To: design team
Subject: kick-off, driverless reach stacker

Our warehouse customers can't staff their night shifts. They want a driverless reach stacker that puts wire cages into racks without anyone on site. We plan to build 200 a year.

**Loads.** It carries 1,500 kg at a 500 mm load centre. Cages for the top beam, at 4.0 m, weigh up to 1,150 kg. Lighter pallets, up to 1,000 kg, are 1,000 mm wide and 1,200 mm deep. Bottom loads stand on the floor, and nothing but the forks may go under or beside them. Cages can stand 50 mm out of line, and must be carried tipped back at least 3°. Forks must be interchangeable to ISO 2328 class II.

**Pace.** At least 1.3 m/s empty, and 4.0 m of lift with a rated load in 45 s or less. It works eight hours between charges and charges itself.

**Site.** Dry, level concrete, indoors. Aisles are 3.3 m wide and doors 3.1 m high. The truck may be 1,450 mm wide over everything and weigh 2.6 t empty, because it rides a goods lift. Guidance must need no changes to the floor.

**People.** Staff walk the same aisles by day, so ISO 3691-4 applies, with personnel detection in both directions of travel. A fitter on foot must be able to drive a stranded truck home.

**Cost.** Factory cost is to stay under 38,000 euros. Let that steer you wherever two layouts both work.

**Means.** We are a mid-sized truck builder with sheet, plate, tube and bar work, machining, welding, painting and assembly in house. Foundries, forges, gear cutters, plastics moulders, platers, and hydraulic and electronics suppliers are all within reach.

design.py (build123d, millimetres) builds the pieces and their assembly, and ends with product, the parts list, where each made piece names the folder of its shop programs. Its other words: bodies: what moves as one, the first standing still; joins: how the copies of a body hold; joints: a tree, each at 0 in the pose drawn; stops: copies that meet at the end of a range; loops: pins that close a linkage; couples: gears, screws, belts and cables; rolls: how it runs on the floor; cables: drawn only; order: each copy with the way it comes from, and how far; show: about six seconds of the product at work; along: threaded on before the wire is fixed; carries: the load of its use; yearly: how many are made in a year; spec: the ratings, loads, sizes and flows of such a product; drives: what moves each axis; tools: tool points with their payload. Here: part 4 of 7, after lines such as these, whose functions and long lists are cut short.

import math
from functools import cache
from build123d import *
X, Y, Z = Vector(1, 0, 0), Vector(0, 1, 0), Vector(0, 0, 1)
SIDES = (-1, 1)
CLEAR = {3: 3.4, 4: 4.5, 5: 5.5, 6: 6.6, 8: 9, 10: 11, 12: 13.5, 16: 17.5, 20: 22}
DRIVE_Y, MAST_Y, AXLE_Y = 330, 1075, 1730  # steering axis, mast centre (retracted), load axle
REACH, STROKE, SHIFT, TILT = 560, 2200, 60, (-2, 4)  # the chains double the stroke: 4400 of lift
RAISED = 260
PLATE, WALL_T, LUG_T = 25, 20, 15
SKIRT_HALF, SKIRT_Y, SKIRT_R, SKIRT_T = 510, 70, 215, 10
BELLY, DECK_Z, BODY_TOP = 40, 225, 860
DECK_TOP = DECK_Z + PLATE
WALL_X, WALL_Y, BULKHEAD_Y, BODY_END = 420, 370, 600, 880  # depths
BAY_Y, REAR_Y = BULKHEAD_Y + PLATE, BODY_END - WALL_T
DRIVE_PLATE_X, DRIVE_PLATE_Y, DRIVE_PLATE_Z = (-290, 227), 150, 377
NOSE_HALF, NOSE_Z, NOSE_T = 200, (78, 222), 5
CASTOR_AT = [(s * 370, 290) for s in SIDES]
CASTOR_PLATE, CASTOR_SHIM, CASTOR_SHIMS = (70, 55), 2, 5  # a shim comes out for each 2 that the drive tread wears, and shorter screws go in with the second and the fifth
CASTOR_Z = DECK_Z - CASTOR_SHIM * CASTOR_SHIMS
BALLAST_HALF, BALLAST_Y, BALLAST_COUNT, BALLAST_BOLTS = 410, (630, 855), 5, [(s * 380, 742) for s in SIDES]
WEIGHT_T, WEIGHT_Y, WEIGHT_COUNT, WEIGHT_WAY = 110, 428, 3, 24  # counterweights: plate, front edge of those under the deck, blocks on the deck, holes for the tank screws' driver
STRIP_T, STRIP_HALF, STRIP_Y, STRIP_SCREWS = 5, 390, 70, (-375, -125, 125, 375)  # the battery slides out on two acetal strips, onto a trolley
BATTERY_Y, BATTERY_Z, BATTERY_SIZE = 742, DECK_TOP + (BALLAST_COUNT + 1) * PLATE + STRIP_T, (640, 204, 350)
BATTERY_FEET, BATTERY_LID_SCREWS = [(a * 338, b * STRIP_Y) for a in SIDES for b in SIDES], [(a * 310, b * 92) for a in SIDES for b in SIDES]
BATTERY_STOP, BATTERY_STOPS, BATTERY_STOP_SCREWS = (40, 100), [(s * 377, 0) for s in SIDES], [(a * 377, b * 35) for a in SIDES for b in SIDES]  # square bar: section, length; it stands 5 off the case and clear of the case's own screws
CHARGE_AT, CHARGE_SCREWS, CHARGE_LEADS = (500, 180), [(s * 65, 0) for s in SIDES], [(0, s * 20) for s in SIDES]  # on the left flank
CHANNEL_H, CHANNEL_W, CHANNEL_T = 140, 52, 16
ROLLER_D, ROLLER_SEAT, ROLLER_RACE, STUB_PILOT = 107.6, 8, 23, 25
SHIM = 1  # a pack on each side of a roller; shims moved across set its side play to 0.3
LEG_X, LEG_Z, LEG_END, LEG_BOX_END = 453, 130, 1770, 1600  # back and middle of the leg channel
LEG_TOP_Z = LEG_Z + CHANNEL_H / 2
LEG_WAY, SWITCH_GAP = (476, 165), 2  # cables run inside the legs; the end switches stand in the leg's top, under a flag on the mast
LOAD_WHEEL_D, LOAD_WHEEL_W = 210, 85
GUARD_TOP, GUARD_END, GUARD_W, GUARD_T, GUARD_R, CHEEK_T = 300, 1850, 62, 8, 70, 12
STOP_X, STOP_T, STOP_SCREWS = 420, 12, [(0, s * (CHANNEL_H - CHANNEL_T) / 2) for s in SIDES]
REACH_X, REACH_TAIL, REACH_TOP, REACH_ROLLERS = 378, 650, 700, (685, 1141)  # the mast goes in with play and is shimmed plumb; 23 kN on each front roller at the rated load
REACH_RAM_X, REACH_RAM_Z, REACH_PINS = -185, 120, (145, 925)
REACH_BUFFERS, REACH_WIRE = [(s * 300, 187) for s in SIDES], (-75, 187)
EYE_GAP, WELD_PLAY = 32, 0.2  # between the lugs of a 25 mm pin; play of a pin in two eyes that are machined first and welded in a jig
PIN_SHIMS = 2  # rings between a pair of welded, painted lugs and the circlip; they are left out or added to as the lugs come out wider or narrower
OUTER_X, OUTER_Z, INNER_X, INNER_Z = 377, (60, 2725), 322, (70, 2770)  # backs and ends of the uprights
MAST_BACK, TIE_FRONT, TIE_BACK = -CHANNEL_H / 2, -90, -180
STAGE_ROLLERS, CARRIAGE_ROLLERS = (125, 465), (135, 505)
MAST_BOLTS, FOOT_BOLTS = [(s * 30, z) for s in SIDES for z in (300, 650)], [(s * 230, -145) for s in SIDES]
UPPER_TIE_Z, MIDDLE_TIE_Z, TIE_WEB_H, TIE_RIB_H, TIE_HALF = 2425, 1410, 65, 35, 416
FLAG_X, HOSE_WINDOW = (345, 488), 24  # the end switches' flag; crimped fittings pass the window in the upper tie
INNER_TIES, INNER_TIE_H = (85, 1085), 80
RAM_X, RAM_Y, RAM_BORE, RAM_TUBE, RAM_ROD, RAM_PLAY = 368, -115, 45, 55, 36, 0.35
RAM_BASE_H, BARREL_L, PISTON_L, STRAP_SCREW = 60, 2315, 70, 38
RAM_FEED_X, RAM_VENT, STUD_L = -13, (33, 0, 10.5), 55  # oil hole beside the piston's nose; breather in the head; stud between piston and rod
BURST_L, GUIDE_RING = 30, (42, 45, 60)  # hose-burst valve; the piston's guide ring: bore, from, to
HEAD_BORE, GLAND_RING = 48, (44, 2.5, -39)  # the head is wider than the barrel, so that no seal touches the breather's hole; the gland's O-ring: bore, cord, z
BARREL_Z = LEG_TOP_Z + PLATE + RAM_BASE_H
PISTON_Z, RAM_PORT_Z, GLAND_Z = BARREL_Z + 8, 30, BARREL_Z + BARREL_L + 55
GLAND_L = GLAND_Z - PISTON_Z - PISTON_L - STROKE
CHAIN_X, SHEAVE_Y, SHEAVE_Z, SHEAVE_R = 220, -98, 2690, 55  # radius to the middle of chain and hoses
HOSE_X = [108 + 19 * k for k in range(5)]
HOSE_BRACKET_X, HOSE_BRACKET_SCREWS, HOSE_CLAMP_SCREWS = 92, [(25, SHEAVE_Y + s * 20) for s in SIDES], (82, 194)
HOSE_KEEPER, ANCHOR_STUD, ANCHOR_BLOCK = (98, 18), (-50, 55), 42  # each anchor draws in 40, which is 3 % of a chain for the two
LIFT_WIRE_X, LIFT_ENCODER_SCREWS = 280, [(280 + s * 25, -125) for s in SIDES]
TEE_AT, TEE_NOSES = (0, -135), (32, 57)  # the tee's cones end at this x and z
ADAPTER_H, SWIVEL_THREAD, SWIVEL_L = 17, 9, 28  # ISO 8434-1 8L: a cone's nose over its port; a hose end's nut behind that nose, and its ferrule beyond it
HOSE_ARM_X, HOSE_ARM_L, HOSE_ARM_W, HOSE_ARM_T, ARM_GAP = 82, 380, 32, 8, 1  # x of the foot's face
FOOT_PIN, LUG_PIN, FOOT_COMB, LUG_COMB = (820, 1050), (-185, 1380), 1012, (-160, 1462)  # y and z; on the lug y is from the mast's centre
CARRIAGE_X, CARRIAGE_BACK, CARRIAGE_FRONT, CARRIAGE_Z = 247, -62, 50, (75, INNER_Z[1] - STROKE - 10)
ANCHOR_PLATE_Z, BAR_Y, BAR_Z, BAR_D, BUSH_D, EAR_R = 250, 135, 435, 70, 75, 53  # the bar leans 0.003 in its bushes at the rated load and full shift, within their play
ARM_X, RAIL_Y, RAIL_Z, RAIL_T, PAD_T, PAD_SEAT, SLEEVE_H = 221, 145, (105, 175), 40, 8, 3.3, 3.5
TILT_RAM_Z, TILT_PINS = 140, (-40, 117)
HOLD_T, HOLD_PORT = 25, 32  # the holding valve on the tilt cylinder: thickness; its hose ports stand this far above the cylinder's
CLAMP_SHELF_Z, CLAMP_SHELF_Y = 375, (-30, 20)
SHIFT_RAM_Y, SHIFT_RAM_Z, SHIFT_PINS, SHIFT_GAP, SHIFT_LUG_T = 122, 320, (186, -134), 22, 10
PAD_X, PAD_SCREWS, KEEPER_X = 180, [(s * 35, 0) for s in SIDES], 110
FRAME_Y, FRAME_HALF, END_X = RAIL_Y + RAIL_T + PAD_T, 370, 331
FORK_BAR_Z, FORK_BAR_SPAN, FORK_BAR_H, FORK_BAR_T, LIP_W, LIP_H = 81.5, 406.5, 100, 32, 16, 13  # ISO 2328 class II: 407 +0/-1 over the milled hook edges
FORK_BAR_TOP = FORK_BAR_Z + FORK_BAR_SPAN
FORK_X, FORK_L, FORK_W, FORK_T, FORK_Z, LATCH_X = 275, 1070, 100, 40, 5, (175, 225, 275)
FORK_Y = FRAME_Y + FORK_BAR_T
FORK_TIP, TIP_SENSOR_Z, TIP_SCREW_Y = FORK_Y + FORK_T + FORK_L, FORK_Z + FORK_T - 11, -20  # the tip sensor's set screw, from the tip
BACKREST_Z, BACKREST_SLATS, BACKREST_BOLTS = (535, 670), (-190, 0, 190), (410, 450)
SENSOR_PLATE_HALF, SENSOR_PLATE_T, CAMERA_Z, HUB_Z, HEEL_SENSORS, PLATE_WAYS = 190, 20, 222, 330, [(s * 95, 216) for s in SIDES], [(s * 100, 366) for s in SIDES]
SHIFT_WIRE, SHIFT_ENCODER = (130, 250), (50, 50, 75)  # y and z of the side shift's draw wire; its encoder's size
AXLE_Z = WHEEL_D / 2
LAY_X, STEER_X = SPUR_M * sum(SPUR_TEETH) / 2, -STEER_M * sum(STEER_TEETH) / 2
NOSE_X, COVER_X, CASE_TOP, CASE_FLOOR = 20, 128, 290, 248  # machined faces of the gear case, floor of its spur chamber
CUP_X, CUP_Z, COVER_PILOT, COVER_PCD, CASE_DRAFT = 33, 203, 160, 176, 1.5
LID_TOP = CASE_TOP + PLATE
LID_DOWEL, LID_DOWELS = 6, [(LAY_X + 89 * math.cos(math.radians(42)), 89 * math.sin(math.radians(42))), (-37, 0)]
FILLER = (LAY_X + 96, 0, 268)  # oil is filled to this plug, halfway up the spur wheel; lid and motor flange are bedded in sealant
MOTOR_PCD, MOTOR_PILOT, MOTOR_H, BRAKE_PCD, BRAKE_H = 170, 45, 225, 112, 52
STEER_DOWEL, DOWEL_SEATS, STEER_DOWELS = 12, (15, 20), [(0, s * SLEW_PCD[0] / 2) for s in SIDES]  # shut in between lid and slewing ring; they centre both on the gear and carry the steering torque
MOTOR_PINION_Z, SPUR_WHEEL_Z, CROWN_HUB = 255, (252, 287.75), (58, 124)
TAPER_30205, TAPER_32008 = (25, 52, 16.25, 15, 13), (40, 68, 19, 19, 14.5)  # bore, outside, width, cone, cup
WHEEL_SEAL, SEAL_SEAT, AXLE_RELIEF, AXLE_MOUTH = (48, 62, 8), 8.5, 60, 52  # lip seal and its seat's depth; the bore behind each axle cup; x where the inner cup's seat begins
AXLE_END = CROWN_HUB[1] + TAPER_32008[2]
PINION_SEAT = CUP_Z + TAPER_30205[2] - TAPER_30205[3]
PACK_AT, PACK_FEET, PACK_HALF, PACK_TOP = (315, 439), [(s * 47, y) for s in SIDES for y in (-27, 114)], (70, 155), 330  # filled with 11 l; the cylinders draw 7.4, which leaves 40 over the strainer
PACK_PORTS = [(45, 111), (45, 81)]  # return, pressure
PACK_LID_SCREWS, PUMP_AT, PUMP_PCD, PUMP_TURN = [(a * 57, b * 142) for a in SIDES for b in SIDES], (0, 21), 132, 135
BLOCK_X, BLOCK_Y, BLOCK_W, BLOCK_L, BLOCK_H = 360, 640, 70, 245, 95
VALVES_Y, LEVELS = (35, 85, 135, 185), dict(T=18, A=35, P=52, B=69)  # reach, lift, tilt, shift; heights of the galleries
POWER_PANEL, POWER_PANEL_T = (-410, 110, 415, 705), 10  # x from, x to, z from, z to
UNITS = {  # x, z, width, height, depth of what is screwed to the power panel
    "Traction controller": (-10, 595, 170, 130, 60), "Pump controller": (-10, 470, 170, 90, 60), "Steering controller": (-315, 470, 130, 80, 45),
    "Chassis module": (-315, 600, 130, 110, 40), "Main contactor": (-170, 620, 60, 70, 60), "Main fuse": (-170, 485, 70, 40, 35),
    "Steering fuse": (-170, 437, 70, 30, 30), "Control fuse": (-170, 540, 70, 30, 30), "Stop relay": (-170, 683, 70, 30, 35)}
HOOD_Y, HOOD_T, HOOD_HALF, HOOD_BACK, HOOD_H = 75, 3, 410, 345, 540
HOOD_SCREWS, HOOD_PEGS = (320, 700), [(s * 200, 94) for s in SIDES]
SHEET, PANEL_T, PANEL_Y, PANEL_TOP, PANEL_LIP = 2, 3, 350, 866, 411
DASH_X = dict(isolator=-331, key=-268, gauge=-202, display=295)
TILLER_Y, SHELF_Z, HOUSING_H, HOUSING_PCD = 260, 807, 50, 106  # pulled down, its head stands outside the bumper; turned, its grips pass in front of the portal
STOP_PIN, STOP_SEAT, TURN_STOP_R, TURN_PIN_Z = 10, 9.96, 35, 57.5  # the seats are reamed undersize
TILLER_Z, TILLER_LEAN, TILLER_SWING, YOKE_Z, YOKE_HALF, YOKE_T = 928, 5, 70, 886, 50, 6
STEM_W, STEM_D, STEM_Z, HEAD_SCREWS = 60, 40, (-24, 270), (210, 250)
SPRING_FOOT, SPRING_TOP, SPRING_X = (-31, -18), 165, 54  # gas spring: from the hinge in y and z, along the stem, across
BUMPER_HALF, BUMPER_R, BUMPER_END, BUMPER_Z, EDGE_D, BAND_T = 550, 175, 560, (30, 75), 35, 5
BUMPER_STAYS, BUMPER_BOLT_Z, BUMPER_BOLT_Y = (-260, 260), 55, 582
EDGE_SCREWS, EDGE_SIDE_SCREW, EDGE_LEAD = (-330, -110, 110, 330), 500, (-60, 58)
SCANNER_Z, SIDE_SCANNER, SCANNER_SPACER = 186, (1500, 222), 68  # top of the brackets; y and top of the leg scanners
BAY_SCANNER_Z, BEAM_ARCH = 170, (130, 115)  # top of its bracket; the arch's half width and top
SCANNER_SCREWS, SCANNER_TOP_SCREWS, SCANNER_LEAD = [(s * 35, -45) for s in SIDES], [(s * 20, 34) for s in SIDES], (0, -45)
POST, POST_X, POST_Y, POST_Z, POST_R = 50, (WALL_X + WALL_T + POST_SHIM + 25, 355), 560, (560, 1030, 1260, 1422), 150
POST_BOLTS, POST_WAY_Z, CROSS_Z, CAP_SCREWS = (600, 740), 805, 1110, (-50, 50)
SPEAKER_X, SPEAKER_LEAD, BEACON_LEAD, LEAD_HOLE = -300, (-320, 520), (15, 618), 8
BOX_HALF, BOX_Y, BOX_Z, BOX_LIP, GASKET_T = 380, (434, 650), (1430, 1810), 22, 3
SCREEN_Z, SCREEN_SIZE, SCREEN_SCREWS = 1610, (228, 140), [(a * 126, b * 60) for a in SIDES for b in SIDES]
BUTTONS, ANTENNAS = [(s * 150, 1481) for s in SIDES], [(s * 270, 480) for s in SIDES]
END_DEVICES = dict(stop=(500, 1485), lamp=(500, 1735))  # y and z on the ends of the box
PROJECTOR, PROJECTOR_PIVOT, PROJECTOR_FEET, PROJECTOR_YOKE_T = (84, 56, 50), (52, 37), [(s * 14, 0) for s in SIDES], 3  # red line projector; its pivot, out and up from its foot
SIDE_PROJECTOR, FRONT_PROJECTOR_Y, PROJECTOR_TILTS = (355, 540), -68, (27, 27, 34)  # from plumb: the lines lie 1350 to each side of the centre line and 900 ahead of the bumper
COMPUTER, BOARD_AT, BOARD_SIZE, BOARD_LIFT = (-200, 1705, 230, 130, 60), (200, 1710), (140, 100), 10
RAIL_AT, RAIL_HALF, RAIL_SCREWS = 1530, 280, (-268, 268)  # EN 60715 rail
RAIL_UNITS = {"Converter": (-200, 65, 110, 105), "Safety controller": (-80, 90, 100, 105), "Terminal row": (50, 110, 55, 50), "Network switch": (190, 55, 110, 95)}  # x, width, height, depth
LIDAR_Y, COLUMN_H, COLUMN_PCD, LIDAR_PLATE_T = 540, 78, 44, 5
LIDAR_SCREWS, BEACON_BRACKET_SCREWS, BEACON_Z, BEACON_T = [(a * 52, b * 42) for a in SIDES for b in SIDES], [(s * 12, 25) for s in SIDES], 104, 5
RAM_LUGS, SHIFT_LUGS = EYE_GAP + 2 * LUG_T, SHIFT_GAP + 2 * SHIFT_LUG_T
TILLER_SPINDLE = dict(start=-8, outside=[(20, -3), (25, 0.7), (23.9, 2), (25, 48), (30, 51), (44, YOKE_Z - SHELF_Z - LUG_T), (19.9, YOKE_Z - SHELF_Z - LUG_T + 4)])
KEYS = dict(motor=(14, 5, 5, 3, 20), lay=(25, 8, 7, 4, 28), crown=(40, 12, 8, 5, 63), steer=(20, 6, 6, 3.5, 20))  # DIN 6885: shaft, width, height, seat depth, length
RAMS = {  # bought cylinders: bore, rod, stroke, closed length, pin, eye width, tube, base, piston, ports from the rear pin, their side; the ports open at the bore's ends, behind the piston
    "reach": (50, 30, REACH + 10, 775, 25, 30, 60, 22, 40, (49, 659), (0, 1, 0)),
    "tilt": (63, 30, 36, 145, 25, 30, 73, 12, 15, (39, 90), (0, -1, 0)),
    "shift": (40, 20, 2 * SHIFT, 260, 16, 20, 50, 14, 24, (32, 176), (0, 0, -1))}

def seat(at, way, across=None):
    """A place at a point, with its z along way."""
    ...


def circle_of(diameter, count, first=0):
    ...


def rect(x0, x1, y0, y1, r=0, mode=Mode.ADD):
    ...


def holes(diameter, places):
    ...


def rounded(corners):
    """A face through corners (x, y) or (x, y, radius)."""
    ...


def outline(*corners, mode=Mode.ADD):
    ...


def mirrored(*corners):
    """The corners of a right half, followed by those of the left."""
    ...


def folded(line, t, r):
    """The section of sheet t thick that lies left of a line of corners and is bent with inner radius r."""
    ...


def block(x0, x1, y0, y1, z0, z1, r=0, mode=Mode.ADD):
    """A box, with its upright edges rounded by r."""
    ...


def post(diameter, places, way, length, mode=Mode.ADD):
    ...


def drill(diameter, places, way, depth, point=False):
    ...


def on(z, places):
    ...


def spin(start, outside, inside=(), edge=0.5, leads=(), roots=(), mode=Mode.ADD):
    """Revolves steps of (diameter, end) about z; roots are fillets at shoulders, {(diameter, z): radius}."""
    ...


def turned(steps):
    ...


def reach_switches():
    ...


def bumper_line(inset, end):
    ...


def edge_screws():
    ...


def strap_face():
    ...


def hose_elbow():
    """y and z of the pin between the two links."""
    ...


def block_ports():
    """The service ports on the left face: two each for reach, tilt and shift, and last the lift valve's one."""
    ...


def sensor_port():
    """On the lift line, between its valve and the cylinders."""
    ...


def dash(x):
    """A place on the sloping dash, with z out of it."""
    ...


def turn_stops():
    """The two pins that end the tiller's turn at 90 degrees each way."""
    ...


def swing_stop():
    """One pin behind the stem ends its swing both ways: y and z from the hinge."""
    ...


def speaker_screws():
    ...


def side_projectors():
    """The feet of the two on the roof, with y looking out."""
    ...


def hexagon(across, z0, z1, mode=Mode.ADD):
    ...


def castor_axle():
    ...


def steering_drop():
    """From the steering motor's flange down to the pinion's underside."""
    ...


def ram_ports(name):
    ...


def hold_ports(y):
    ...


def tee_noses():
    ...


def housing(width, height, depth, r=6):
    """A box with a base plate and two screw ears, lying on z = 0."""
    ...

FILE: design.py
def make_battery_case():
    width, depth, height = BATTERY_SIZE
    with BuildPart() as case:
        block(-width / 2 - 32, width / 2 + 32, -depth / 2 + 10, depth / 2 - 10, 0, 6, 6)
        block(-width / 2, width / 2, -depth / 2, depth / 2, 0, height, 6)
        block(5 - width / 2, width / 2 - 5, 5 - depth / 2, depth / 2 - 5, 46, height, 2, Mode.SUBTRACT)
        block(-296, 296, -88, 88, 6, 46, mode=Mode.SUBTRACT)  # the tray that holds the cells
        post(16, on(height, BATTERY_LID_SCREWS), -Z, 20)
        drill(6, on(height, BATTERY_LID_SCREWS), -Z, 16)
        drill(CLEAR[10], on(0, BATTERY_FEET), Z, 6)
        for s in SIDES:  # pull handles
            post(10, [(s * width / 2, y, 120) for y in (-45, 45)], X * s, 36)
            post(14, [(s * (width / 2 + 36), -54, 120)], Y, 108)
    return case.part


def make_battery_cells():
    """Eight prismatic cells in series, with their links."""
    with BuildPart() as cells:
        for k in range(8):
            block(74 * k - 296, 74 * k - 222, -88, 88, 0, 270, 5)
        for k in range(7):
            block(74 * k - 272, 74 * k - 172, (-1) ** k * 60 - 12, (-1) ** k * 60 + 12, 270, 276, 5)
    return cells.part


def make_battery_lid():
    """With the protection board under it and the power and charging sockets on top."""
    width, depth, height = BATTERY_SIZE
    with BuildPart() as lid:
        block(-width / 2, width / 2, -depth / 2, depth / 2, 0, 4, 6)
        block(-120, 120, -40, 40, -35, 0, 4)
        for s in SIDES:
            block(-290, 290, s * 28, s * 34, 276 - height, 0)  # hold-down ribs
        block(-290, -160, 0, 70, 4, 62, 4)
        for s in SIDES:
            block(s * 100 - 8, s * 100 + 8, -55, 55, 4, 34, 4)
        drill(20, [(-120, -30, 18), (-120, -10, 18), (-120, 10, 18), (-120, 30, 18)], X, 240)
        drill(CLEAR[6], on(0, BATTERY_LID_SCREWS), Z, 4)
    return lid.part


def make_charging_block():
    with BuildPart() as pad:
        block(-75, 75, -42, 42, 0, 12, 8)
        post(17, on(0, CHARGE_LEADS), -Z, SKIRT_T + 2)
        drill(8, on(12, CHARGE_LEADS), -Z, 30)
        with Locations(*on(12, CHARGE_SCREWS)):
            CounterBoreHole(CLEAR[6] / 2, 5.5, 6)
    return pad.part


def make_charging_contact():
    with BuildPart() as contact:
        block(-52, 52, -12, 12, 0, 4, 6)
        post(8, [(0, 0, 0)], -Z, 36)
    return contact.part


def make_edge_rail():
    with BuildPart() as rail:
        with BuildSketch(Plane.XY.offset(BUMPER_Z[0])):
            folded(bumper_line(EDGE_D - 7, BUMPER_END), 7, BUMPER_R - EDGE_D)
        extrude(amount=BUMPER_Z[1] - BUMPER_Z[0])
        with Locations(*edge_screws()):
            Hole(2.5, BAND_T + 7)
    return rail.part


def make_contact_edge():
    low, top = BUMPER_Z
    with BuildPart() as edge:
        with BuildLine() as path:
            FilletPolyline(*bumper_line(0, BUMPER_END), radius=BUMPER_R)
        with BuildSketch(Plane.XZ.offset(-BUMPER_END)):
            outline((EDGE_D - 7 - BUMPER_HALF, low), (EDGE_D - 7 - BUMPER_HALF, top), (-BUMPER_HALF, top, 18), (-BUMPER_HALF, low, 18))
            holes(16, [(14 - BUMPER_HALF, (low + top) / 2)])  # the switch strip's chamber
        sweep(path=path.line)
    return edge.part


def make_scanner():
    with BuildPart() as scanner:
        with BuildSketch(Plane.XZ.offset(PANEL_T)):
            rect(-30, 30, 6.5, 64, 8)
        extrude(amount=54)
        add(Solid.make_cone(27, 22, 34, Plane((0, -PANEL_T - 54, 34), z_dir=-Y)))
        drill(4, [(x, -PANEL_T, z) for x, z in SCANNER_TOP_SCREWS], -Y, 10)
    return scanner.part


def make_barrel_sensor():
    """M12 x 1 or smooth, its sensing face on z = 0 looking along +z."""
    return turned(dict(start=-35, outside=[(12, 0)]))


def make_reach_encoder():
    with BuildPart() as encoder:
        housing(80, 80, 55, 20)
    return encoder.part


def make_shift_encoder():
    with BuildPart() as encoder:
        housing(*SHIFT_ENCODER, 10)
    return encoder.part


def make_lift_encoder():
    """It hangs under the upper tie, with its wire's outlet on the origin."""
    with BuildPart() as encoder:
        block(-34, 34, -20, 38, -60, 0, 5)
        post(100, [(-25, 0, -95)], X, 50)
        drill(6, [(x - LIFT_WIRE_X, y - SHEAVE_Y + SHEAVE_R, 0) for x, y in LIFT_ENCODER_SCREWS], -Z, 14)
    return encoder.part


def make_load_camera():
    with BuildPart() as camera:
        housing(110, 56, 45, 12)
        drill(20, [(x, 0, 45) for x in (-32, 0, 32)], -Z, 2)
    return camera.part


def make_sensor_hub():
    with BuildPart() as hub:
        housing(120, 50, 30)
    return hub.part


def make_speaker():
    with BuildPart() as speaker:
        block(-76, 76, -12, 12, 0, 4, 5)
        block(-58, 58, -58, 58, 0, 55, 16)
        for d in (96, 72, 48, 24):
            spin(52, [(d, 55)], [(d - 10, 55)], edge=0, mode=Mode.SUBTRACT)
        drill(CLEAR[5], [(x - SPEAKER_X, z, 0) for x, z in speaker_screws()], Z, 4)
    return speaker.part


def make_computer():
    _, _, width, height, depth = COMPUTER
    with BuildPart() as computer:
        housing(width, height, depth - 12)
        with Locations((0, 0, depth - 6)):
            with GridLocations(14, 0, 15, 1):
                Box(4, height - 10, 12)
    return computer.part


def make_din_rail():
    with BuildPart() as rail:
        with BuildSketch(Plane.YZ.offset(-RAIL_HALF)):
            outline(*mirrored((13.5, 0), (13.5, 6.5), (17.5, 6.5), (17.5, 7.5), (12.5, 7.5), (12.5, 1)))
        extrude(amount=2 * RAIL_HALF)
        drill(CLEAR[5], [(x, 0, 0) for x in RAIL_SCREWS], Z, 1)
    return rail.part


@cache
def make_rail_unit(name):
    _, width, height, depth = RAIL_UNITS[name]
    with BuildPart() as unit:
        block(-width / 2, width / 2, -height / 2, height / 2, 3, depth, 2)
        block(-width, width, -14, 14, 0, 7.5, mode=Mode.SUBTRACT)  # its clip round the rail
        block(-width, width, -17.5, 17.5, 6.5, 7.5, mode=Mode.SUBTRACT)
        for s in SIDES:
            block(-width, width, s * (height / 2 - 12), s * height, depth - 15, depth, mode=Mode.SUBTRACT)
    return unit.part


def make_screen_body():
    with BuildPart() as body:
        block(-134, 134, -82, 82, -38, 0, 6)
        drill(4, on(0, SCREEN_SCREWS), -Z, 10)
    return body.part


def make_screen_glass():
    with BuildPart() as glass:
        block(1 - SCREEN_SIZE[0] / 2, SCREEN_SIZE[0] / 2 - 1, 1 - SCREEN_SIZE[1] / 2, SCREEN_SIZE[1] / 2 - 1, 0, SHEET, 2.5)
    return glass.part


def panel_device(*head):
    """An M22 neck below z = 0, and above it the head's corners as (radius, z) from the outside in."""
    with BuildPart() as device:
        revolve(Plane.XZ * rounded([(0, -18), (11, -18), (11, 0), *head]), Axis.Z)
    return device.part


def make_button_collar():
    return panel_device((31, 0), (31, 2), (17, 3), (15, 10), (11, 10), (11, 6), (0, 6))


def make_button_cap():
    return turned(dict(start=6, outside=[(21.5, 15), (30, 25)], edge=1))


def make_mode_switch():
    with BuildPart() as switch:
        add(panel_device((15, 0), (15, 10, 2), (0, 10)))
        block(-3, 3, -13, 13, 10, 22, 2)
    return switch.part


def make_stop_collar():
    return panel_device((30, 0), (30, 1.5), (15, 1.5), (15, 11, 1), (0, 11))


def make_mushroom():
    with BuildPart() as head:
        revolve(Plane.XZ * rounded([(0, 11), (9, 11), (9, 20), (20, 20, 1.5), (20, 39, 10), (0, 39)]), Axis.Z)
    return head.part


def make_green_lamp():
    return panel_device((43, 0), (43, 62, 38), (0, 62))


def make_projector_yoke():
    half, t, (y, z) = PROJECTOR[0] / 2, PROJECTOR_YOKE_T, PROJECTOR_PIVOT
    with BuildPart() as yoke:
        block(-half, half, -12, 12, 0, t)
        for x in (-half - t, half):
            with BuildSketch(Plane.YZ.offset(x)):
                outline((-12, 0), (12, 0), (y + 18, z - 5, 10), (y + 2, z + 18, 10), (-12, 14, 5))
            extrude(amount=t)
        drill(CLEAR[6], [(-half - t, y, z)], X, 2 * (half + t))
        drill(CLEAR[5], on(0, PROJECTOR_FEET), Z, t)
    return yoke.part


def make_line_projector():
    """Its origin is its pivot, and it shines along -z."""
    x, y, z = (size / 2 for size in PROJECTOR)
    with BuildPart() as lamp:
        block(-x, x, -y, y, -z, z, 8)
        for k in (-3, -2, -1, 1, 2, 3):  # cooling ribs
            block(10 * k - 2.5, 10 * k + 2.5, -y, y, z - 8, z, mode=Mode.SUBTRACT)
        for s in SIDES:
            drill(6, [(s * x, 0, 0)], X * -s, 12)
    return lamp.part


def make_projector_lens():
    """A bar lens, which draws the light out into a line."""
    x, _, z = (size / 2 for size in PROJECTOR)
    with BuildPart() as lens:
        with BuildSketch(Plane.YZ.offset(8 - x)):
            outline(*mirrored((14, -z), (14, -z - 8, 7)))
        extrude(amount=2 * (x - 8))
    return lens.part


def make_antenna():
    return panel_device((26, 0), (26, 11, 5), (0, 11))


def make_beacon():
    return panel_device((24, 0), (24, 14), (42, 20), (42, 136, 14), (0, 136))


def make_battery_gauge():
    return panel_device((28, 0), (28, 12, 3), (23, 12), (23, 10), (0, 10))


def make_key_switch():
    with BuildPart() as switch:
        add(panel_device((17, 0), (17, 16, 4), (0, 16)))
        post(26, [(0, -1.5, 27)], Y, 3)
    return switch.part


def make_dash_display():
    with BuildPart() as display:
        post(22, [(0, 0, 0)], -Z, 18)
        block(-50, 50, -33, 33, 0, 14, 5)
        block(-43, 43, -26, 26, 13, 14, 2, Mode.SUBTRACT)
    return display.part


def make_isolator():
    with BuildPart() as switch:
        block(-28, 28, -28, 28, -72, -SHEET, 6)
        spin(-SHEET, [(22, 9), (12, 30)], edge=0)
    return switch.part


def make_isolator_knob():
    with BuildPart() as knob:
        revolve(Plane.XZ * rounded([(6, 18), (11, 18), (13, 32), (25, 36, 3), (25, 56, 14), (0, 56), (0, 30), (6, 30)]), Axis.Z)
    return knob.part


def make_lidar():
    with BuildPart() as lidar:
        block(-62, 62, -55, 55, 0, 55, 14)
        spin(55, [(62, 83)], edge=2)
        drill(58, [(0, 0, 0)], Z, 7)
        drill(5, on(0, LIDAR_SCREWS), Z, 12)
        drill(5, [(x, 55, z) for x, z in BEACON_BRACKET_SCREWS], -Y, 10)
    return lidar.part


# Bought parts of the tiller
def make_tiller_sensor():
    with BuildPart() as sensor:
        block(-36, 36, -8, 8, 0, 4, 7)
        spin(0, [(46, 15)], edge=1)
        drill(CLEAR[4], on(0, circle_of(60, 2)), Z, 4)
    return sensor.part


def make_sensor_magnet():
    """Magnetised across, in a brass holder; it turns with the spindle 1 above the sensor, which is zeroed after fitting."""
    with BuildPart() as marker:
        spin(-10, [(6, 0), (12, 6)])
        hexagon(13, 0, 6)
    return marker.part

def make_tiller_neck():
    with BuildPart() as neck:
        block(-45, 45, -28, 28, 185, 335, 10)
        block(-STEM_W / 2 - 0.1, STEM_W / 2 + 0.1, -STEM_D / 2 - 0.2, STEM_D / 2, 185, STEM_Z[1], 5, Mode.SUBTRACT)
        drill(CLEAR[5], [(0, 28, z) for z in HEAD_SCREWS], -Y, 10)
    return neck.part


def make_tiller_head():
    with BuildPart() as head:
        block(-42, 42, -32, 28, 335, 394, 12)
        for s in SIDES:
            with BuildLine(Plane.XZ) as grip:
                FilletPolyline((s * 30, 364), (s * 125, 356), (s * 192, 318), (s * 176, 262), (s * 40, 236), radius=32)
            with BuildSketch(Plane(grip.line @ 0, z_dir=grip.line % 0)):
                Circle(13)
            sweep(path=grip.line)
            block(s * 42, s * 122, -11, 11, 302, 352, 8)  # key deck
        block(-45, 45, -28, 28, 185, 335, 10, Mode.SUBTRACT)
    return head.part


def make_belly_button():
    with BuildPart() as button:
        with BuildSketch(Plane.XZ.offset(-26)):
            outline(*mirrored((44, 394, 4), (44, 424, 14), (16, 437, 60)))
        extrude(amount=62)
        fillet(button.edges().group_by(Axis.Y)[0], 3)
    return button.part


def make_butterfly():
    """A throttle wing, along z from the head's side."""
    with BuildPart() as wing:
        for z, (y0, y1, low, high) in ((0, (-30, -16, 340, 392)), (20, (-36, -16, 346, 404)), (42, (-32, -18, 372, 400))):
            with BuildSketch(Plane.XY.offset(z)):
                rect((y0 - y1) / 2, (y1 - y0) / 2, low, high, 5)
        loft()
    return wing.part


def make_lift_rocker():
    with BuildPart() as rocker:
        block(-22, 22, -14, 14, 0, 8, 10)
    return rocker.part


def spring_eye(z):
    post(15, [(-2.5, 0, z)], X, 5)
    drill(8.1, [(-8, 0, z)], X, 16)


def make_gas_cylinder():
    with BuildPart() as cylinder:
        post(15, [(0, 0, 14)], Z, 91)
        block(-2.5, 2.5, -5, 5, 0, 14)
        spring_eye(0)
        drill(6.08, [(0, 0, 18)], Z, 87)
    return cylinder.part


def make_gas_rod():
    with BuildPart() as rod:
        post(6, [(0, 0, -12)], -Z, 88)
        block(-2.5, 2.5, -3, 3, -13, 0)
        spring_eye(0)
    return rod.part


# Places
UNIT, MAST, STAGE, CARRIAGE = Pos(0, DRIVE_Y, 0), Pos(0, MAST_Y, 0), Pos(0, MAST_Y, RAISED), Pos(0, MAST_Y, 2 * RAISED)
AXLE, LAY, MOTOR = UNIT * seat((0, 0, AXLE_Z), X, Z), UNIT * Pos(LAY_X, 0, 0), UNIT * Pos(0, 0, LID_TOP)
STEERER, SLEW = UNIT * Pos(STEER_X, 0, DRIVE_PLATE_Z + PLATE) * Rot(0, 0, 180), UNIT * Pos(0, 0, LID_TOP + PLATE)
PACK, BLOCK, BATTERY = Pos(*PACK_AT, DECK_TOP), Pos(BLOCK_X, BLOCK_Y, BODY_TOP + SHEET), Pos(0, BATTERY_Y, BATTERY_Z)
HOUSING, STEM = Pos(0, TILLER_Y, SHELF_Z + LUG_T), Pos(0, TILLER_Y, TILLER_Z) * Rot(TILLER_LEAN, 0, 0)
LIDAR, HOSE_AXLE = Pos(0, LIDAR_Y, BOX_Z[1] + COLUMN_H + LIDAR_PLATE_T), STAGE * seat((HOSE_BRACKET_X, SHEAVE_Y, SHEAVE_Z), X)
CHARGER, FLIP, HERE = seat((-SKIRT_HALF, *CHARGE_AT), -X, -Y), Rot(180, 0, 0), Location()
LID_Y, PANEL_FACE, BOX_BACK = BOX_Y[0] - 2 * SHEET, BULKHEAD_Y - POWER_PANEL_T, BOX_Y[1] - SHEET
REACH_RAM = seat((REACH_RAM_X, REACH_PINS[0], REACH_RAM_Z), Z, Y)
TILT_RAM = CARRIAGE * seat((0, TILT_PINS[0], TILT_RAM_Z), Z, Y)
SHIFT_RAM = CARRIAGE * seat((SHIFT_PINS[0], SHIFT_RAM_Y, SHIFT_RAM_Z), Y, -X)
GAS_TOP, GAS_FOOT = (STEM * Pos(SPRING_X, 0, SPRING_TOP)).position, Vector(SPRING_X, TILLER_Y + SPRING_FOOT[0], TILLER_Z + SPRING_FOOT[1])


def up(z):
    return Pos(0, 0, z)


def facing(y, x=0, z=0):
    """A plate or unit that lies against y and looks toward the bumper: its x and y are the truck's x and z."""
    return seat((x, y, z), -Y, X)


def lengthwise(x):
    """A plate that starts at x: its x and y are the truck's y and z."""
    return seat((x, 0, 0), X, Y)


def both_sides(x, t, frame=HERE):
    return [frame * lengthwise(-x - t), frame * lengthwise(x)]


def outward(x, places, frame=HERE):
    """Places (y, z) on the left and then the right face at x, looking out."""
    return [frame * seat((s * x, y, z), X * s, Y * s) for s in SIDES for y, z in places]


def spots(frame, z, places):
    return [frame * Pos(x, y, z) for x, y in places]


def moved(places, by):
    return [at * by for at in places]


def in_key_seat(frame, key, z):
    return frame * seat((KEYS[key][0] / 2 - KEYS[key][3], 0, z), X, Z)


ROLLERS = outward(REACH_X + WALL_T, [(y, LEG_Z) for y in REACH_ROLLERS]) + outward(INNER_X, [(0, z) for z in STAGE_ROLLERS], STAGE) + outward(CARRIAGE_X + WALL_T, [(0, z) for z in CARRIAGE_ROLLERS], CARRIAGE)
AXLES, CASTORS = outward(LEG_X, [(AXLE_Y, LOAD_WHEEL_D / 2)]), spots(HERE, CASTOR_Z, CASTOR_AT)
STOPS = [seat((s * STOP_X, LEG_END, LEG_Z), Y, X) for s in SIDES]
RAMS_AT = [MAST * Pos(s * RAM_X, RAM_Y, 0) * Rot(0, 0, 90 + 90 * s) for s in SIDES]
RAM_PORTS = moved(RAMS_AT, seat((RAM_TUBE / 2 - 2.5, 0, BARREL_Z - RAM_BASE_H + RAM_PORT_Z), X))
VALVES = spots(BLOCK, BLOCK_H, [(0, y) for y in VALVES_Y])
ARM_PINS = [Vector(HOSE_ARM_X, *at) for at in (FOOT_PIN, hose_elbow(), (MAST_Y + LUG_PIN[0], LUG_PIN[1]))]
HOSE_ARMS = [seat(a + X * x, X, b - a) for a, b, x in zip(ARM_PINS, ARM_PINS[1:], (ARM_GAP, -HOSE_ARM_T))]
COMBS = [Pos(HOSE_ARM_X, FOOT_PIN[0], FOOT_COMB), *moved(HOSE_ARMS, seat((HOSE_ARM_L / 2, 0, HOSE_ARM_T), X, Z)), MAST * Pos(HOSE_ARM_X + ARM_GAP + HOSE_ARM_T, *LUG_COMB)]
SHEAVES = [STAGE * seat((s * (INNER_X - CHANNEL_W), SHEAVE_Y, SHEAVE_Z), X * -s, Y) for s in SIDES]
ANCHORS = [MAST * Pos(s * CHAIN_X, SHEAVE_Y - SHEAVE_R, UPPER_TIE_Z + PLATE) for s in SIDES] + [CARRIAGE * Pos(s * CHAIN_X, SHEAVE_Y + SHEAVE_R, ANCHOR_PLATE_Z + PLATE) for s in SIDES]
STRAPS = [MAST * facing(strap_face(), s * RAM_X, z + PLATE / 2) for z in (MIDDLE_TIE_Z, UPPER_TIE_Z) for s in SIDES]
SCANNERS = [facing(SKIRT_Y - NOSE_T, 0, SCANNER_Z), *outward(SKIRT_HALF + SCANNER_SPACER, [SIDE_SCANNER]), seat((0, BAY_Y, BAY_SCANNER_Z), Y, -X)]
PINS = [seat((REACH_RAM_X + EYE_GAP / 2 + LUG_T, y, REACH_RAM_Z), -X) for y in REACH_PINS] + [CARRIAGE * seat((-EYE_GAP / 2 - LUG_T, y, TILT_RAM_Z), X) for y in TILT_PINS]
SHIFT_PINS_AT = [CARRIAGE * seat((x, SHIFT_RAM_Y, SHIFT_RAM_Z + SHIFT_GAP / 2 + SHIFT_LUG_T), -Z) for x in SHIFT_PINS]
PADS = [CARRIAGE * seat((s * PAD_X, RAIL_Y + RAIL_T, sum(RAIL_Z) / 2), Y, -X) for s in SIDES]
SENSOR_FACE = CARRIAGE * seat((0, FRAME_Y + SENSOR_PLATE_T, 0), Y, -X)
LID_DEVICES = [facing(LID_Y, *at) for at in BUTTONS + [(0, BUTTONS[0][1])]]
END_AT = {name: outward(BOX_HALF, [at]) for name, at in END_DEVICES.items()}
BOARD = facing(BOX_BACK - BOARD_LIFT, *BOARD_AT)
END_SWITCHES, SWITCH_H = spots(HERE, LEG_TOP_Z + PLATE, [(LEG_WAY[0], y) for y in reach_switches()]), 7
HOLDING_VALVE, TEE = TILT_RAM * ram_ports("tilt")[0], MAST * Pos(*TEE_AT, LEG_TOP_Z + PLATE)
*SERVICE_PORTS, LIFT_PORT = [BLOCK * seat(at, -X) for at in block_ports()]
PORTS = [*SERVICE_PORTS, *[BLOCK * seat((0, 0, LEVELS[port]), -Y) for port in "TP"], *spots(PACK, PACK_TOP + 24, PACK_PORTS), *moved(RAM_PORTS, up(BURST_L)),
         *spots(HOLDING_VALVE, HOLD_T, hold_ports(HOLD_PORT)), *[SHIFT_RAM * at for at in ram_ports("shift")]]
CLAMPS = [MAST * Pos(0, SHEAVE_Y - SHEAVE_R, UPPER_TIE_Z + PLATE), CARRIAGE * Pos(0, SHEAVE_Y + SHEAVE_R, CLAMP_SHELF_Z + LUG_T)]
PROJECTOR_YOKES = side_projectors() + [LIDAR * Pos(0, FRONT_PROJECTOR_Y, BEACON_Z) * Rot(0, 0, 180)]
PROJECTORS = [at * Pos(0, *PROJECTOR_PIVOT) * Rot(tilt, 0, 0) for at, tilt in zip(PROJECTOR_YOKES, PROJECTOR_TILTS)]

AT = {
    # Chassis
    "Skirt": [HERE], "Deck": [up(DECK_Z)], "Cross member": [facing(BAY_Y)], "Bulkhead": [facing(BAY_Y)], "Rear wall": [facing(BODY_END)],
    "Side wall": both_sides(WALL_X, WALL_T),
    "Drive rib": [lengthwise(DRIVE_PLATE_X[0]), lengthwise(DRIVE_PLATE_X[1] - LUG_T)],
    "Drive plate": [UNIT * up(DRIVE_PLATE_Z)],
    "Anchor lug": [seat((REACH_RAM_X + s * EYE_GAP / 2, REACH_PINS[0], DECK_Z), X * s, -Z) for s in SIDES],
    "Tiller shelf": [Pos(0, TILLER_Y, SHELF_Z)],
    "Shelf gusset": [seat((20, BULKHEAD_Y, SHELF_Z), X, Y)],
    "Left track": [seat((-LEG_X, BAY_Y, LEG_Z), Y, -X)], "Right track": [seat((LEG_X, BAY_Y, LEG_Z), Y, X)],
    "Leg top": [Pos(-SKIRT_HALF, BAY_Y, LEG_TOP_Z + PLATE) * Rot(0, 180, 0), Pos(SKIRT_HALF, BAY_Y, LEG_TOP_Z)],
    "Leg sole": [Pos(s * (SKIRT_HALF - SKIRT_T - 40), BAY_Y, LEG_Z - CHANNEL_H / 2 - SKIRT_T) for s in SIDES],
    "Leg end": [facing(LEG_BOX_END, s * (SKIRT_HALF - SKIRT_T + LEG_X) / 2, LEG_Z - CHANNEL_H / 2) for s in SIDES],
    "Leg side": both_sides(SKIRT_HALF - SKIRT_T, SKIRT_T),
    "Wheel cheek": both_sides(LEG_X - CHEEK_T, CHEEK_T),
    "Wheel guard": both_sides(LEG_X, GUARD_W),
    "Stub axle": AXLES, "Leg plug": spots(HERE, LEG_TOP_Z + PLATE, [(-LEG_WAY[0], y) for y in reach_switches()]),
    "Ballast plate": [Pos(0, BATTERY_Y, DECK_TOP + PLATE * k) for k in range(BALLAST_COUNT)],
    "Battery floor": [BATTERY * up(-STRIP_T - PLATE)], "Battery strip": spots(BATTERY, -STRIP_T, [(0, s * STRIP_Y) for s in SIDES]),
    "Battery stop": spots(BATTERY, -STRIP_T, BATTERY_STOPS),
    "Right weight": [up(BELLY)], "Left weight": [up(BELLY)], "Deck weight": [up(DECK_TOP + WEIGHT_T * k) for k in range(WEIGHT_COUNT)],
    "Track stop": STOPS, "Front buffer": moved(STOPS, FLIP),
    "Rear buffer": [seat((x, BAY_Y, z), Y) for x, z in REACH_BUFFERS],
    # Wheels
    "Load wheel hub": AXLES, "Load wheel tread": AXLES, "Wheel spacer": moved(AXLES, up(34)), "Wheel locknut": moved(AXLES, up(79)),
    "Wheel bearing inner": [at * up(z) for at in AXLES for z in (16, 61)], "Wheel bearing outer": [at * up(z) for at in AXLES for z in (16, 61)],
    "Castor shim": [at * up(CASTOR_SHIM * k) for at in CASTORS for k in range(CASTOR_SHIMS)[::-1]],
    "Castor plate": CASTORS, "Castor fork": CASTORS, "Castor wheel": moved(CASTORS, seat(castor_axle(), X)),
    # Bumper and scanners
    "Bumper band": [HERE], "Bumper plate": [up(BUMPER_Z[1] - BAND_T)], "Bumper stay": [facing(SKIRT_Y, x, BUMPER_BOLT_Z) for x in BUMPER_STAYS],
    "Edge rail": [HERE], "Contact edge": [HERE], "Nose plate": [facing(SKIRT_Y)],
    "Scanner bracket": SCANNERS, "Obstacle scanner": SCANNERS, "Scanner spacer": outward(SKIRT_HALF, [SIDE_SCANNER]),
    "Lead bush": [seat((EDGE_LEAD[0], SKIRT_Y + SKIRT_T, EDGE_LEAD[1]), Y), *moved(outward(SKIRT_HALF, [SIDE_SCANNER]), Pos(*SCANNER_LEAD)), *moved(SCANNERS, Pos(*SCANNER_LEAD, PANEL_T))],
    "Charging block": [CHARGER], "Charging contact": spots(CHARGER, 12, CHARGE_LEADS), "Contact nut": moved(spots(CHARGER, -SKIRT_T - 2, CHARGE_LEADS), FLIP),
    # Drive unit
    "Gear case": [UNIT], "Case lid": [UNIT * up(CASE_TOP)], "Case cover": [AXLE * up(COVER_X) * Rot(0, 0, 90)],
    "Cover O-ring": [AXLE * up(COVER_X - 3.9)], "Oil plug": [AXLE * Pos(-60, 0, COVER_X + 12), UNIT * seat(FILLER, X), *[BLOCK * seat((0, BLOCK_L, LEVELS[port]), Y) for port in "TP"]], "Wheel seal": [AXLE * up(NOSE_X + SEAL_SEAT - WHEEL_SEAL[2])],
    "Wheel shaft": [AXLE], "Crown spacer": [AXLE], "Crown wheel": [AXLE * up(LAY_X)], "Crown key": [in_key_seat(AXLE, "crown", sum(CROWN_HUB) / 2)],
    "Axle cup": [AXLE * up(CUP_X), AXLE * up(AXLE_END) * FLIP], "Axle cone": [AXLE * up(CUP_X), AXLE * up(AXLE_END) * FLIP],
    "Drive rim": [AXLE], "Drive tread": [AXLE],
    "Bevel pinion": [LAY * up(AXLE_Z)], "Lay spacer": [LAY], "Spur wheel": [LAY * up(SPUR_WHEEL_Z[0])], "Lay key": [in_key_seat(LAY, "lay", sum(SPUR_WHEEL_Z) / 2)],
    "Lay cup": [LAY * up(CUP_Z), LAY * up(SPUR_WHEEL_Z[1] + TAPER_30205[2]) * FLIP], "Lay cone": [LAY * up(CUP_Z), LAY * up(SPUR_WHEEL_Z[1] + TAPER_30205[2]) * FLIP],
    "Lid dowel": spots(UNIT, CASE_TOP - 12, LID_DOWELS), "Steering dowel": spots(UNIT, LID_TOP - DOWEL_SEATS[0], STEER_DOWELS),
    "Pinion shim": [LAY * up(PINION_SEAT - SHIM)], "Crown shim": [AXLE * up(CROWN_HUB[1] - SHIM)],
    "Traction stator": [MOTOR], "Traction rotor": [MOTOR], "Motor pinion": [UNIT * up(MOTOR_PINION_Z)], "Motor key": [in_key_seat(UNIT, "motor", MOTOR_PINION_Z + 12.5)],
    "Brake magnet": [MOTOR * up(MOTOR_H)], "Brake disc": [MOTOR * up(MOTOR_H)], "Motor encoder": [MOTOR * up(MOTOR_H + BRAKE_H)],
    "Shaft key": [in_key_seat(MOTOR, "steer", MOTOR_H + 16), in_key_seat(STEERER, "steer", steering_drop() + 13.5)],
    "Steering gear": [MOTOR], "Slewing inner ring": [SLEW], "Slewing outer ring": [SLEW],
    "Steering motor": [STEERER], "Steering shaft": [STEERER], "Steering pinion": [STEERER * up(steering_drop())],
    "Inductive switch": [UNIT * seat((LAY_X + 101, 0, CASE_TOP + PLATE / 2), -X)] + moved(END_SWITCHES, up(SWITCH_H)),
    # Reach frame
    "Reach side": both_sides(REACH_X, WALL_T), "Reach base": [MAST * up(LEG_TOP_Z - PLATE)], "Reach beam": [facing(MAST_Y + TIE_FRONT)],
    "Reach lug": [seat((REACH_RAM_X + s * EYE_GAP / 2, MAST_Y + TIE_FRONT - WALL_T, REACH_RAM_Z), X * s, -Y) for s in SIDES],
    "Roller stub": ROLLERS, "Roller race": moved(ROLLERS, up(ROLLER_SEAT)), "Guide roller": moved(ROLLERS, up(ROLLER_SEAT)),
    "Roller shim": [at * up(ROLLER_SEAT + z) for at in ROLLERS for z in (-SHIM, ROLLER_RACE)],
    "Reach barrel": [REACH_RAM], "Reach rod": [REACH_RAM * Pos(REACH_PINS[1] - REACH_PINS[0] - RAMS["reach"][3], 0, 0)], "Ram pin": PINS,
    "Ram pin shim": [at * up(RAM_LUGS + SHIM * k) for at in PINS for k in range(PIN_SHIMS)], "Shift pin shim": [at * up(SHIFT_LUGS + SHIM * k) for at in SHIFT_PINS_AT for k in range(PIN_SHIMS)],
    "Reach encoder": [facing(BULKHEAD_Y, REACH_WIRE[0], REACH_WIRE[1] - 25)],
    "Wire eye": [seat((REACH_WIRE[0], REACH_TAIL, REACH_WIRE[1]), -Y, X), STAGE * seat((LIFT_WIRE_X, SHEAVE_Y - SHEAVE_R, INNER_Z[1]), -Z, X), CARRIAGE * seat((-ARM_X, *SHIFT_WIRE), X, Y)],
    # Outer mast and lift cylinders
    "Outer upright": [MAST * Pos(s * OUTER_X, 0, OUTER_Z[0]) * Rot(0, 0, 90 - 90 * s) for s in SIDES],
    "Mast foot": [MAST * up(LEG_TOP_Z)], "Middle tie": [MAST * up(MIDDLE_TIE_Z)], "Upper tie": [MAST * up(UPPER_TIE_Z)],
    "Tie rib": [MAST * facing(TIE_FRONT - 1, 0, UPPER_TIE_Z + PLATE)], "Switch flag": [MAST * facing(MAST_BACK, sum(FLAG_X) / 2, LEG_TOP_Z + PLATE + SWITCH_H + SWITCH_GAP)],
    "Mast shim": outward(OUTER_X, sorted({(0, z) for _, z in MAST_BOLTS}), MAST),
    "Tie web": [MAST * facing(TIE_FRONT - 10, 0, MIDDLE_TIE_Z - TIE_WEB_H)], "Tie gusset": both_sides(OUTER_X - CHANNEL_W + 1, SKIRT_T, MAST * up(UPPER_TIE_Z)), "Ram strap": STRAPS,
    "Ram base": moved(RAMS_AT, up(BARREL_Z - RAM_BASE_H)), "Ram barrel": moved(RAMS_AT, up(BARREL_Z)), "Ram head": moved(RAMS_AT, up(BARREL_Z + BARREL_L)),
    "Ram gland": moved(RAMS_AT, up(GLAND_Z)), "Gland bush": moved(RAMS_AT, up(GLAND_Z - GLAND_L)), "Gland O-ring": moved(RAMS_AT, up(GLAND_Z + GLAND_RING[2])), "Rod wiper": moved(RAMS_AT, up(GLAND_Z + 13)),
    "Ram piston": moved(RAMS_AT, up(PISTON_Z + RAISED)), "Guide ring": moved(RAMS_AT, up(PISTON_Z + RAISED)), "Burst valve": RAM_PORTS, "Piston seal": moved(RAMS_AT, up(PISTON_Z + RAISED + 30) * FLIP), "Ram rod": moved(RAMS_AT, up(PISTON_Z + PISTON_L + RAISED)),
    "Piston stud": moved(RAMS_AT, up(PISTON_Z + PISTON_L + RAISED + STUD_L / 2)), "Breather": moved(RAMS_AT, up(BARREL_Z + BARREL_L) * seat(RAM_VENT, X)),
    "Lift tee": [TEE], "Hose clamp": CLAMPS, "Clamp cap": CLAMPS, "Lift encoder": [MAST * Pos(LIFT_WIRE_X, SHEAVE_Y - SHEAVE_R, UPPER_TIE_Z)],
    "Chain anchor": ANCHORS, "Anchor nut": [at * up(z) for at in ANCHORS for z in (0, -14.8 - PLATE)],
    # Inner mast
    "Inner upright": [STAGE * Pos(s * INNER_X, 0, INNER_Z[0]) * Rot(0, 0, 90 - 90 * s) for s in SIDES],
    "Inner tie": [STAGE * facing(MAST_BACK, 0, z) for z in INNER_TIES], "Top bar": [STAGE * up(INNER_Z[1])], "Rod socket": moved(RAMS_AT, up(INNER_Z[1] + RAISED - 30)),
    "Chain keeper": spots(STAGE, INNER_Z[1] - LUG_T, [(s * CHAIN_X, SHEAVE_Y - 30) for s in SIDES]), "Hose keeper": [STAGE * facing(SHEAVE_Y + LUG_T / 2, HOSE_X[2], INNER_Z[1] - HOSE_KEEPER[1])],
    "Sheave lug": [STAGE * seat((s * (INNER_X - CHANNEL_W), MAST_BACK, SHEAVE_Z), X * s, -Y) for s in SIDES],
    "Sheave stub": SHEAVES, "Chain sheave": moved(SHEAVES, up(31)), "Sheave bearing inner": moved(SHEAVES, up(36.5)), "Sheave bearing outer": moved(SHEAVES, up(36.5)), "Bore circlip": moved(SHEAVES, up(63.5)),
    "Hose bracket": [STAGE * Pos(HOSE_BRACKET_X, SHEAVE_Y, SHEAVE_Z)], "Hose stub": [HOSE_AXLE], "Hose sheave": [HOSE_AXLE * up(7.25)],
    # Hose arm
    "Arm foot": [Pos(HOSE_ARM_X, FOOT_PIN[0], BODY_TOP + SHEET)], "Hose arm": HOSE_ARMS, "Hose lug": [MAST * lengthwise(HOSE_ARM_X + ARM_GAP)], "Hose comb": COMBS,
    "Arm bush": [seat(at + X * ARM_GAP * (way > 0), X * way) for at, way in zip(ARM_PINS, (1, -1, 1))], "Arm pivot": [seat(at + X * ARM_GAP * (way < 0), X * way) for at, way in zip(ARM_PINS, (1, -1, 1))],
    # Carriage, tilt frame and fork frame
    "Carriage side": both_sides(CARRIAGE_X, WALL_T, CARRIAGE), "Carriage sill": [CARRIAGE * Pos(0, CARRIAGE_BACK, CARRIAGE_Z[0])], "Anchor plate": [CARRIAGE * up(ANCHOR_PLATE_Z)],
    "Carriage beam": [CARRIAGE * facing(CARRIAGE_FRONT - 10, 0, 410)], "Carriage lug": both_sides(EYE_GAP / 2, LUG_T, CARRIAGE), "Clamp shelf": [CARRIAGE * up(CLAMP_SHELF_Z)],
    "Bar bush": [CARRIAGE * seat((s * x, BAR_Y, BAR_Z), X * s) for x in (CARRIAGE_X, END_X) for s in SIDES],
    "Tilt bar": [CARRIAGE * seat((0, BAR_Y, BAR_Z), X, Z)], "Tilt arm": both_sides(ARM_X, PLATE, CARRIAGE), "Tilt rail": [CARRIAGE * facing(RAIL_Y + RAIL_T)],
    "Tilt lug": [CARRIAGE * seat((s * EYE_GAP / 2, RAIL_Y, TILT_RAM_Z), X * s, -Y) for s in SIDES],
    "Barrel lug": [CARRIAGE * seat((ARM_X, SHIFT_RAM_Y, SHIFT_RAM_Z + s * SHIFT_GAP / 2), Z * s, -X) for s in SIDES], "Slide pad": PADS,
    "Pad sleeve": [at for pad in PADS for at in spots(pad, 0, PAD_SCREWS)],
    "Tilt barrel": [TILT_RAM], "Tilt rod": [TILT_RAM * Pos(TILT_PINS[1] - TILT_PINS[0] - RAMS["tilt"][3], 0, 0)],
    "Holding valve": [HOLDING_VALVE], "Hollow bolt": spots(HOLDING_VALVE, HOLD_T, hold_ports(0)),
    "Shift barrel": [SHIFT_RAM], "Shift rod": [SHIFT_RAM * Pos(SHIFT, 0, 0)], "Shift pin": SHIFT_PINS_AT,
    "Upper fork bar": [CARRIAGE * Pos(0, FRAME_Y, FORK_BAR_TOP - FORK_BAR_H)], "Lower fork bar": [CARRIAGE * Pos(0, FRAME_Y, FORK_BAR_Z + FORK_BAR_H) * Rot(0, 180, 0)],
    "Frame end": both_sides(END_X, WALL_T, CARRIAGE), "Sensor plate": [CARRIAGE * facing(FRAME_Y + SENSOR_PLATE_T)], "Rail keeper": both_sides(KEEPER_X, WALL_T, CARRIAGE),
    "Rod lug": [CARRIAGE * seat((SHIFT_PINS[1], FRAME_Y, SHIFT_RAM_Z + s * SHIFT_GAP / 2), Z * s, -Y) for s in SIDES],
    "Backrest hoop": [CARRIAGE * Pos(0, FRAME_Y + FORK_BAR_T / 2, 0)], "Backrest bar": [CARRIAGE * Pos(0, FRAME_Y + FORK_BAR_T / 2 - 25, BACKREST_Z[0])],
    "Backrest washer": outward(FRAME_HALF, [(FRAME_Y + FORK_BAR_T / 2, z) for z in BACKREST_BOLTS], CARRIAGE), "Shift encoder": [CARRIAGE * facing(FRAME_Y, 0, SHIFT_WIRE[1])],
    "Backrest slat": [CARRIAGE * facing(FORK_Y + 4, x, BACKREST_Z[0] + SKIRT_T) for x in BACKREST_SLATS],
    "Fork": [CARRIAGE * Pos(s * FORK_X, 0, 0) for s in SIDES], "Fork latch": [CARRIAGE * Pos(s * FORK_X, FORK_Y - LIP_W / 2, FORK_BAR_TOP + 26) for s in SIDES],
    "Fork sensor": [CARRIAGE * seat((s * FORK_X, FORK_TIP - 2, TIP_SENSOR_Z), Y) for s in SIDES], "Heel sensor": spots(SENSOR_FACE, 35 - SENSOR_PLATE_T, HEEL_SENSORS),
    "Sensor set screw": spots(CARRIAGE, TIP_SENSOR_Z + 10, [(s * FORK_X, FORK_TIP + TIP_SCREW_Y) for s in SIDES]),
    "Load camera": [CARRIAGE * seat((0, FRAME_Y + SENSOR_PLATE_T, CAMERA_Z), Y, -X)], "Sensor hub": [CARRIAGE * seat((0, FRAME_Y + SENSOR_PLATE_T, HUB_Z), Y, -X)],
    # Hydraulic supply and power
    "Oil tank": [PACK], "Gear pump": [PACK * up(PACK_TOP)], "Pump motor": [PACK * Pos(*PUMP_AT, PACK_TOP + 24)],
    "Valve block": [BLOCK], "Solenoid valve": [VALVES[0], *VALVES[2:]], "Lift valve": [VALVES[1]], "Pressure sensor": [BLOCK * seat(sensor_port(), X, -Z)],
    "Port adapter": PORTS + [LIFT_PORT], "Hose fitting": moved(PORTS, up(ADAPTER_H)) + [TEE * at for at in tee_noses()[:2]],
    "Lift hose fitting": [LIFT_PORT * up(ADAPTER_H), TEE * tee_noses()[2]],
    "Hose banjo": [REACH_RAM * at * Rot(0, 0, 180 * k) for k, at in enumerate(ram_ports("reach"))],
    "Power panel": [facing(BULKHEAD_Y)], **{name: [facing(PANEL_FACE, *UNITS[name][:2])] for name in UNITS},
    "Battery case": [BATTERY], "Battery cells": [BATTERY * up(6)], "Battery lid": [BATTERY * up(BATTERY_SIZE[2])],
    # Covers and dash
    "Hood": [Pos(0, HOOD_Y, DECK_TOP)], "Hood peg": spots(HERE, DECK_TOP - 16, HOOD_PEGS), "Top cover": [HERE], "Console": [HERE], "Left panel": [HERE], "Right panel": [HERE],
    "Battery door": both_sides(WALL_X + WALL_T, PANEL_T),
    "Isolator": [dash(DASH_X["isolator"])], "Isolator knob": [dash(DASH_X["isolator"])], "Key switch": [dash(DASH_X["key"])], "Battery gauge": [dash(DASH_X["gauge"])], "Dash display": [dash(DASH_X["display"])],
    # Tiller
    "Tiller housing": [HOUSING], "Tiller spindle": [HOUSING], "Tiller bearing inner": [HOUSING * up(2), HOUSING * up(36)], "Tiller bearing outer": [HOUSING * up(2), HOUSING * up(36)],
    "Turn stop": spots(HOUSING, HOUSING_H - 19, turn_stops()), "Turn pin": [HOUSING * seat((0, 4, TURN_PIN_Z), Y)],
    "Tiller yoke": [Pos(0, TILLER_Y, YOKE_Z)], "Tiller pin": [seat((-YOKE_HALF, TILLER_Y + y, TILLER_Z + z), X, Y) for y, z in ((0, 0), swing_stop())], "Tiller sensor": [Pos(0, TILLER_Y, SHELF_Z) * FLIP],
    "Sensor magnet": [HOUSING * up(TILLER_SPINDLE["start"]) * FLIP],
    "Tiller stem": [STEM], "Stem boss": [STEM * seat((0, 0, 0), X)], "Stem bush": outward(28.7, [(0, 0)], STEM), "Spring boss": [STEM * seat((STEM_W / 2, 0, SPRING_TOP), X)],
    "Tiller neck": [STEM], "Tiller head": [STEM], "Belly button": [STEM], "Butterfly": [STEM * seat((s * 42, -23, 0), X * s, Y * s) for s in SIDES], "Lift rocker": [STEM * facing(-11, 88, 320)],
    "Gas cylinder": [seat(GAS_TOP, GAS_FOOT - GAS_TOP, X)], "Gas rod": [seat(GAS_FOOT, GAS_FOOT - GAS_TOP, X)],
    "Shoulder screw": [seat(at - X * (SPRING_X - YOKE_HALF), X) for at in (GAS_FOOT, GAS_TOP)],
    # Portal and control box
    "Post": [Pos(0, POST_Y, 0) * Rot(0, 0, 90 - 90 * s) for s in SIDES], "Cross tube": [Pos(0, POST_Y, CROSS_Z)], "Post cap": [Pos(s * POST_X[1], POST_Y, POST_Z[3]) for s in SIDES],
    "Post shim": outward(WALL_X + WALL_T, [(POST_Y, 0)]), "Post sleeve": outward(POST_X[0] - POST / 2 + 3, [(POST_Y, z) for z in POST_BOLTS]),
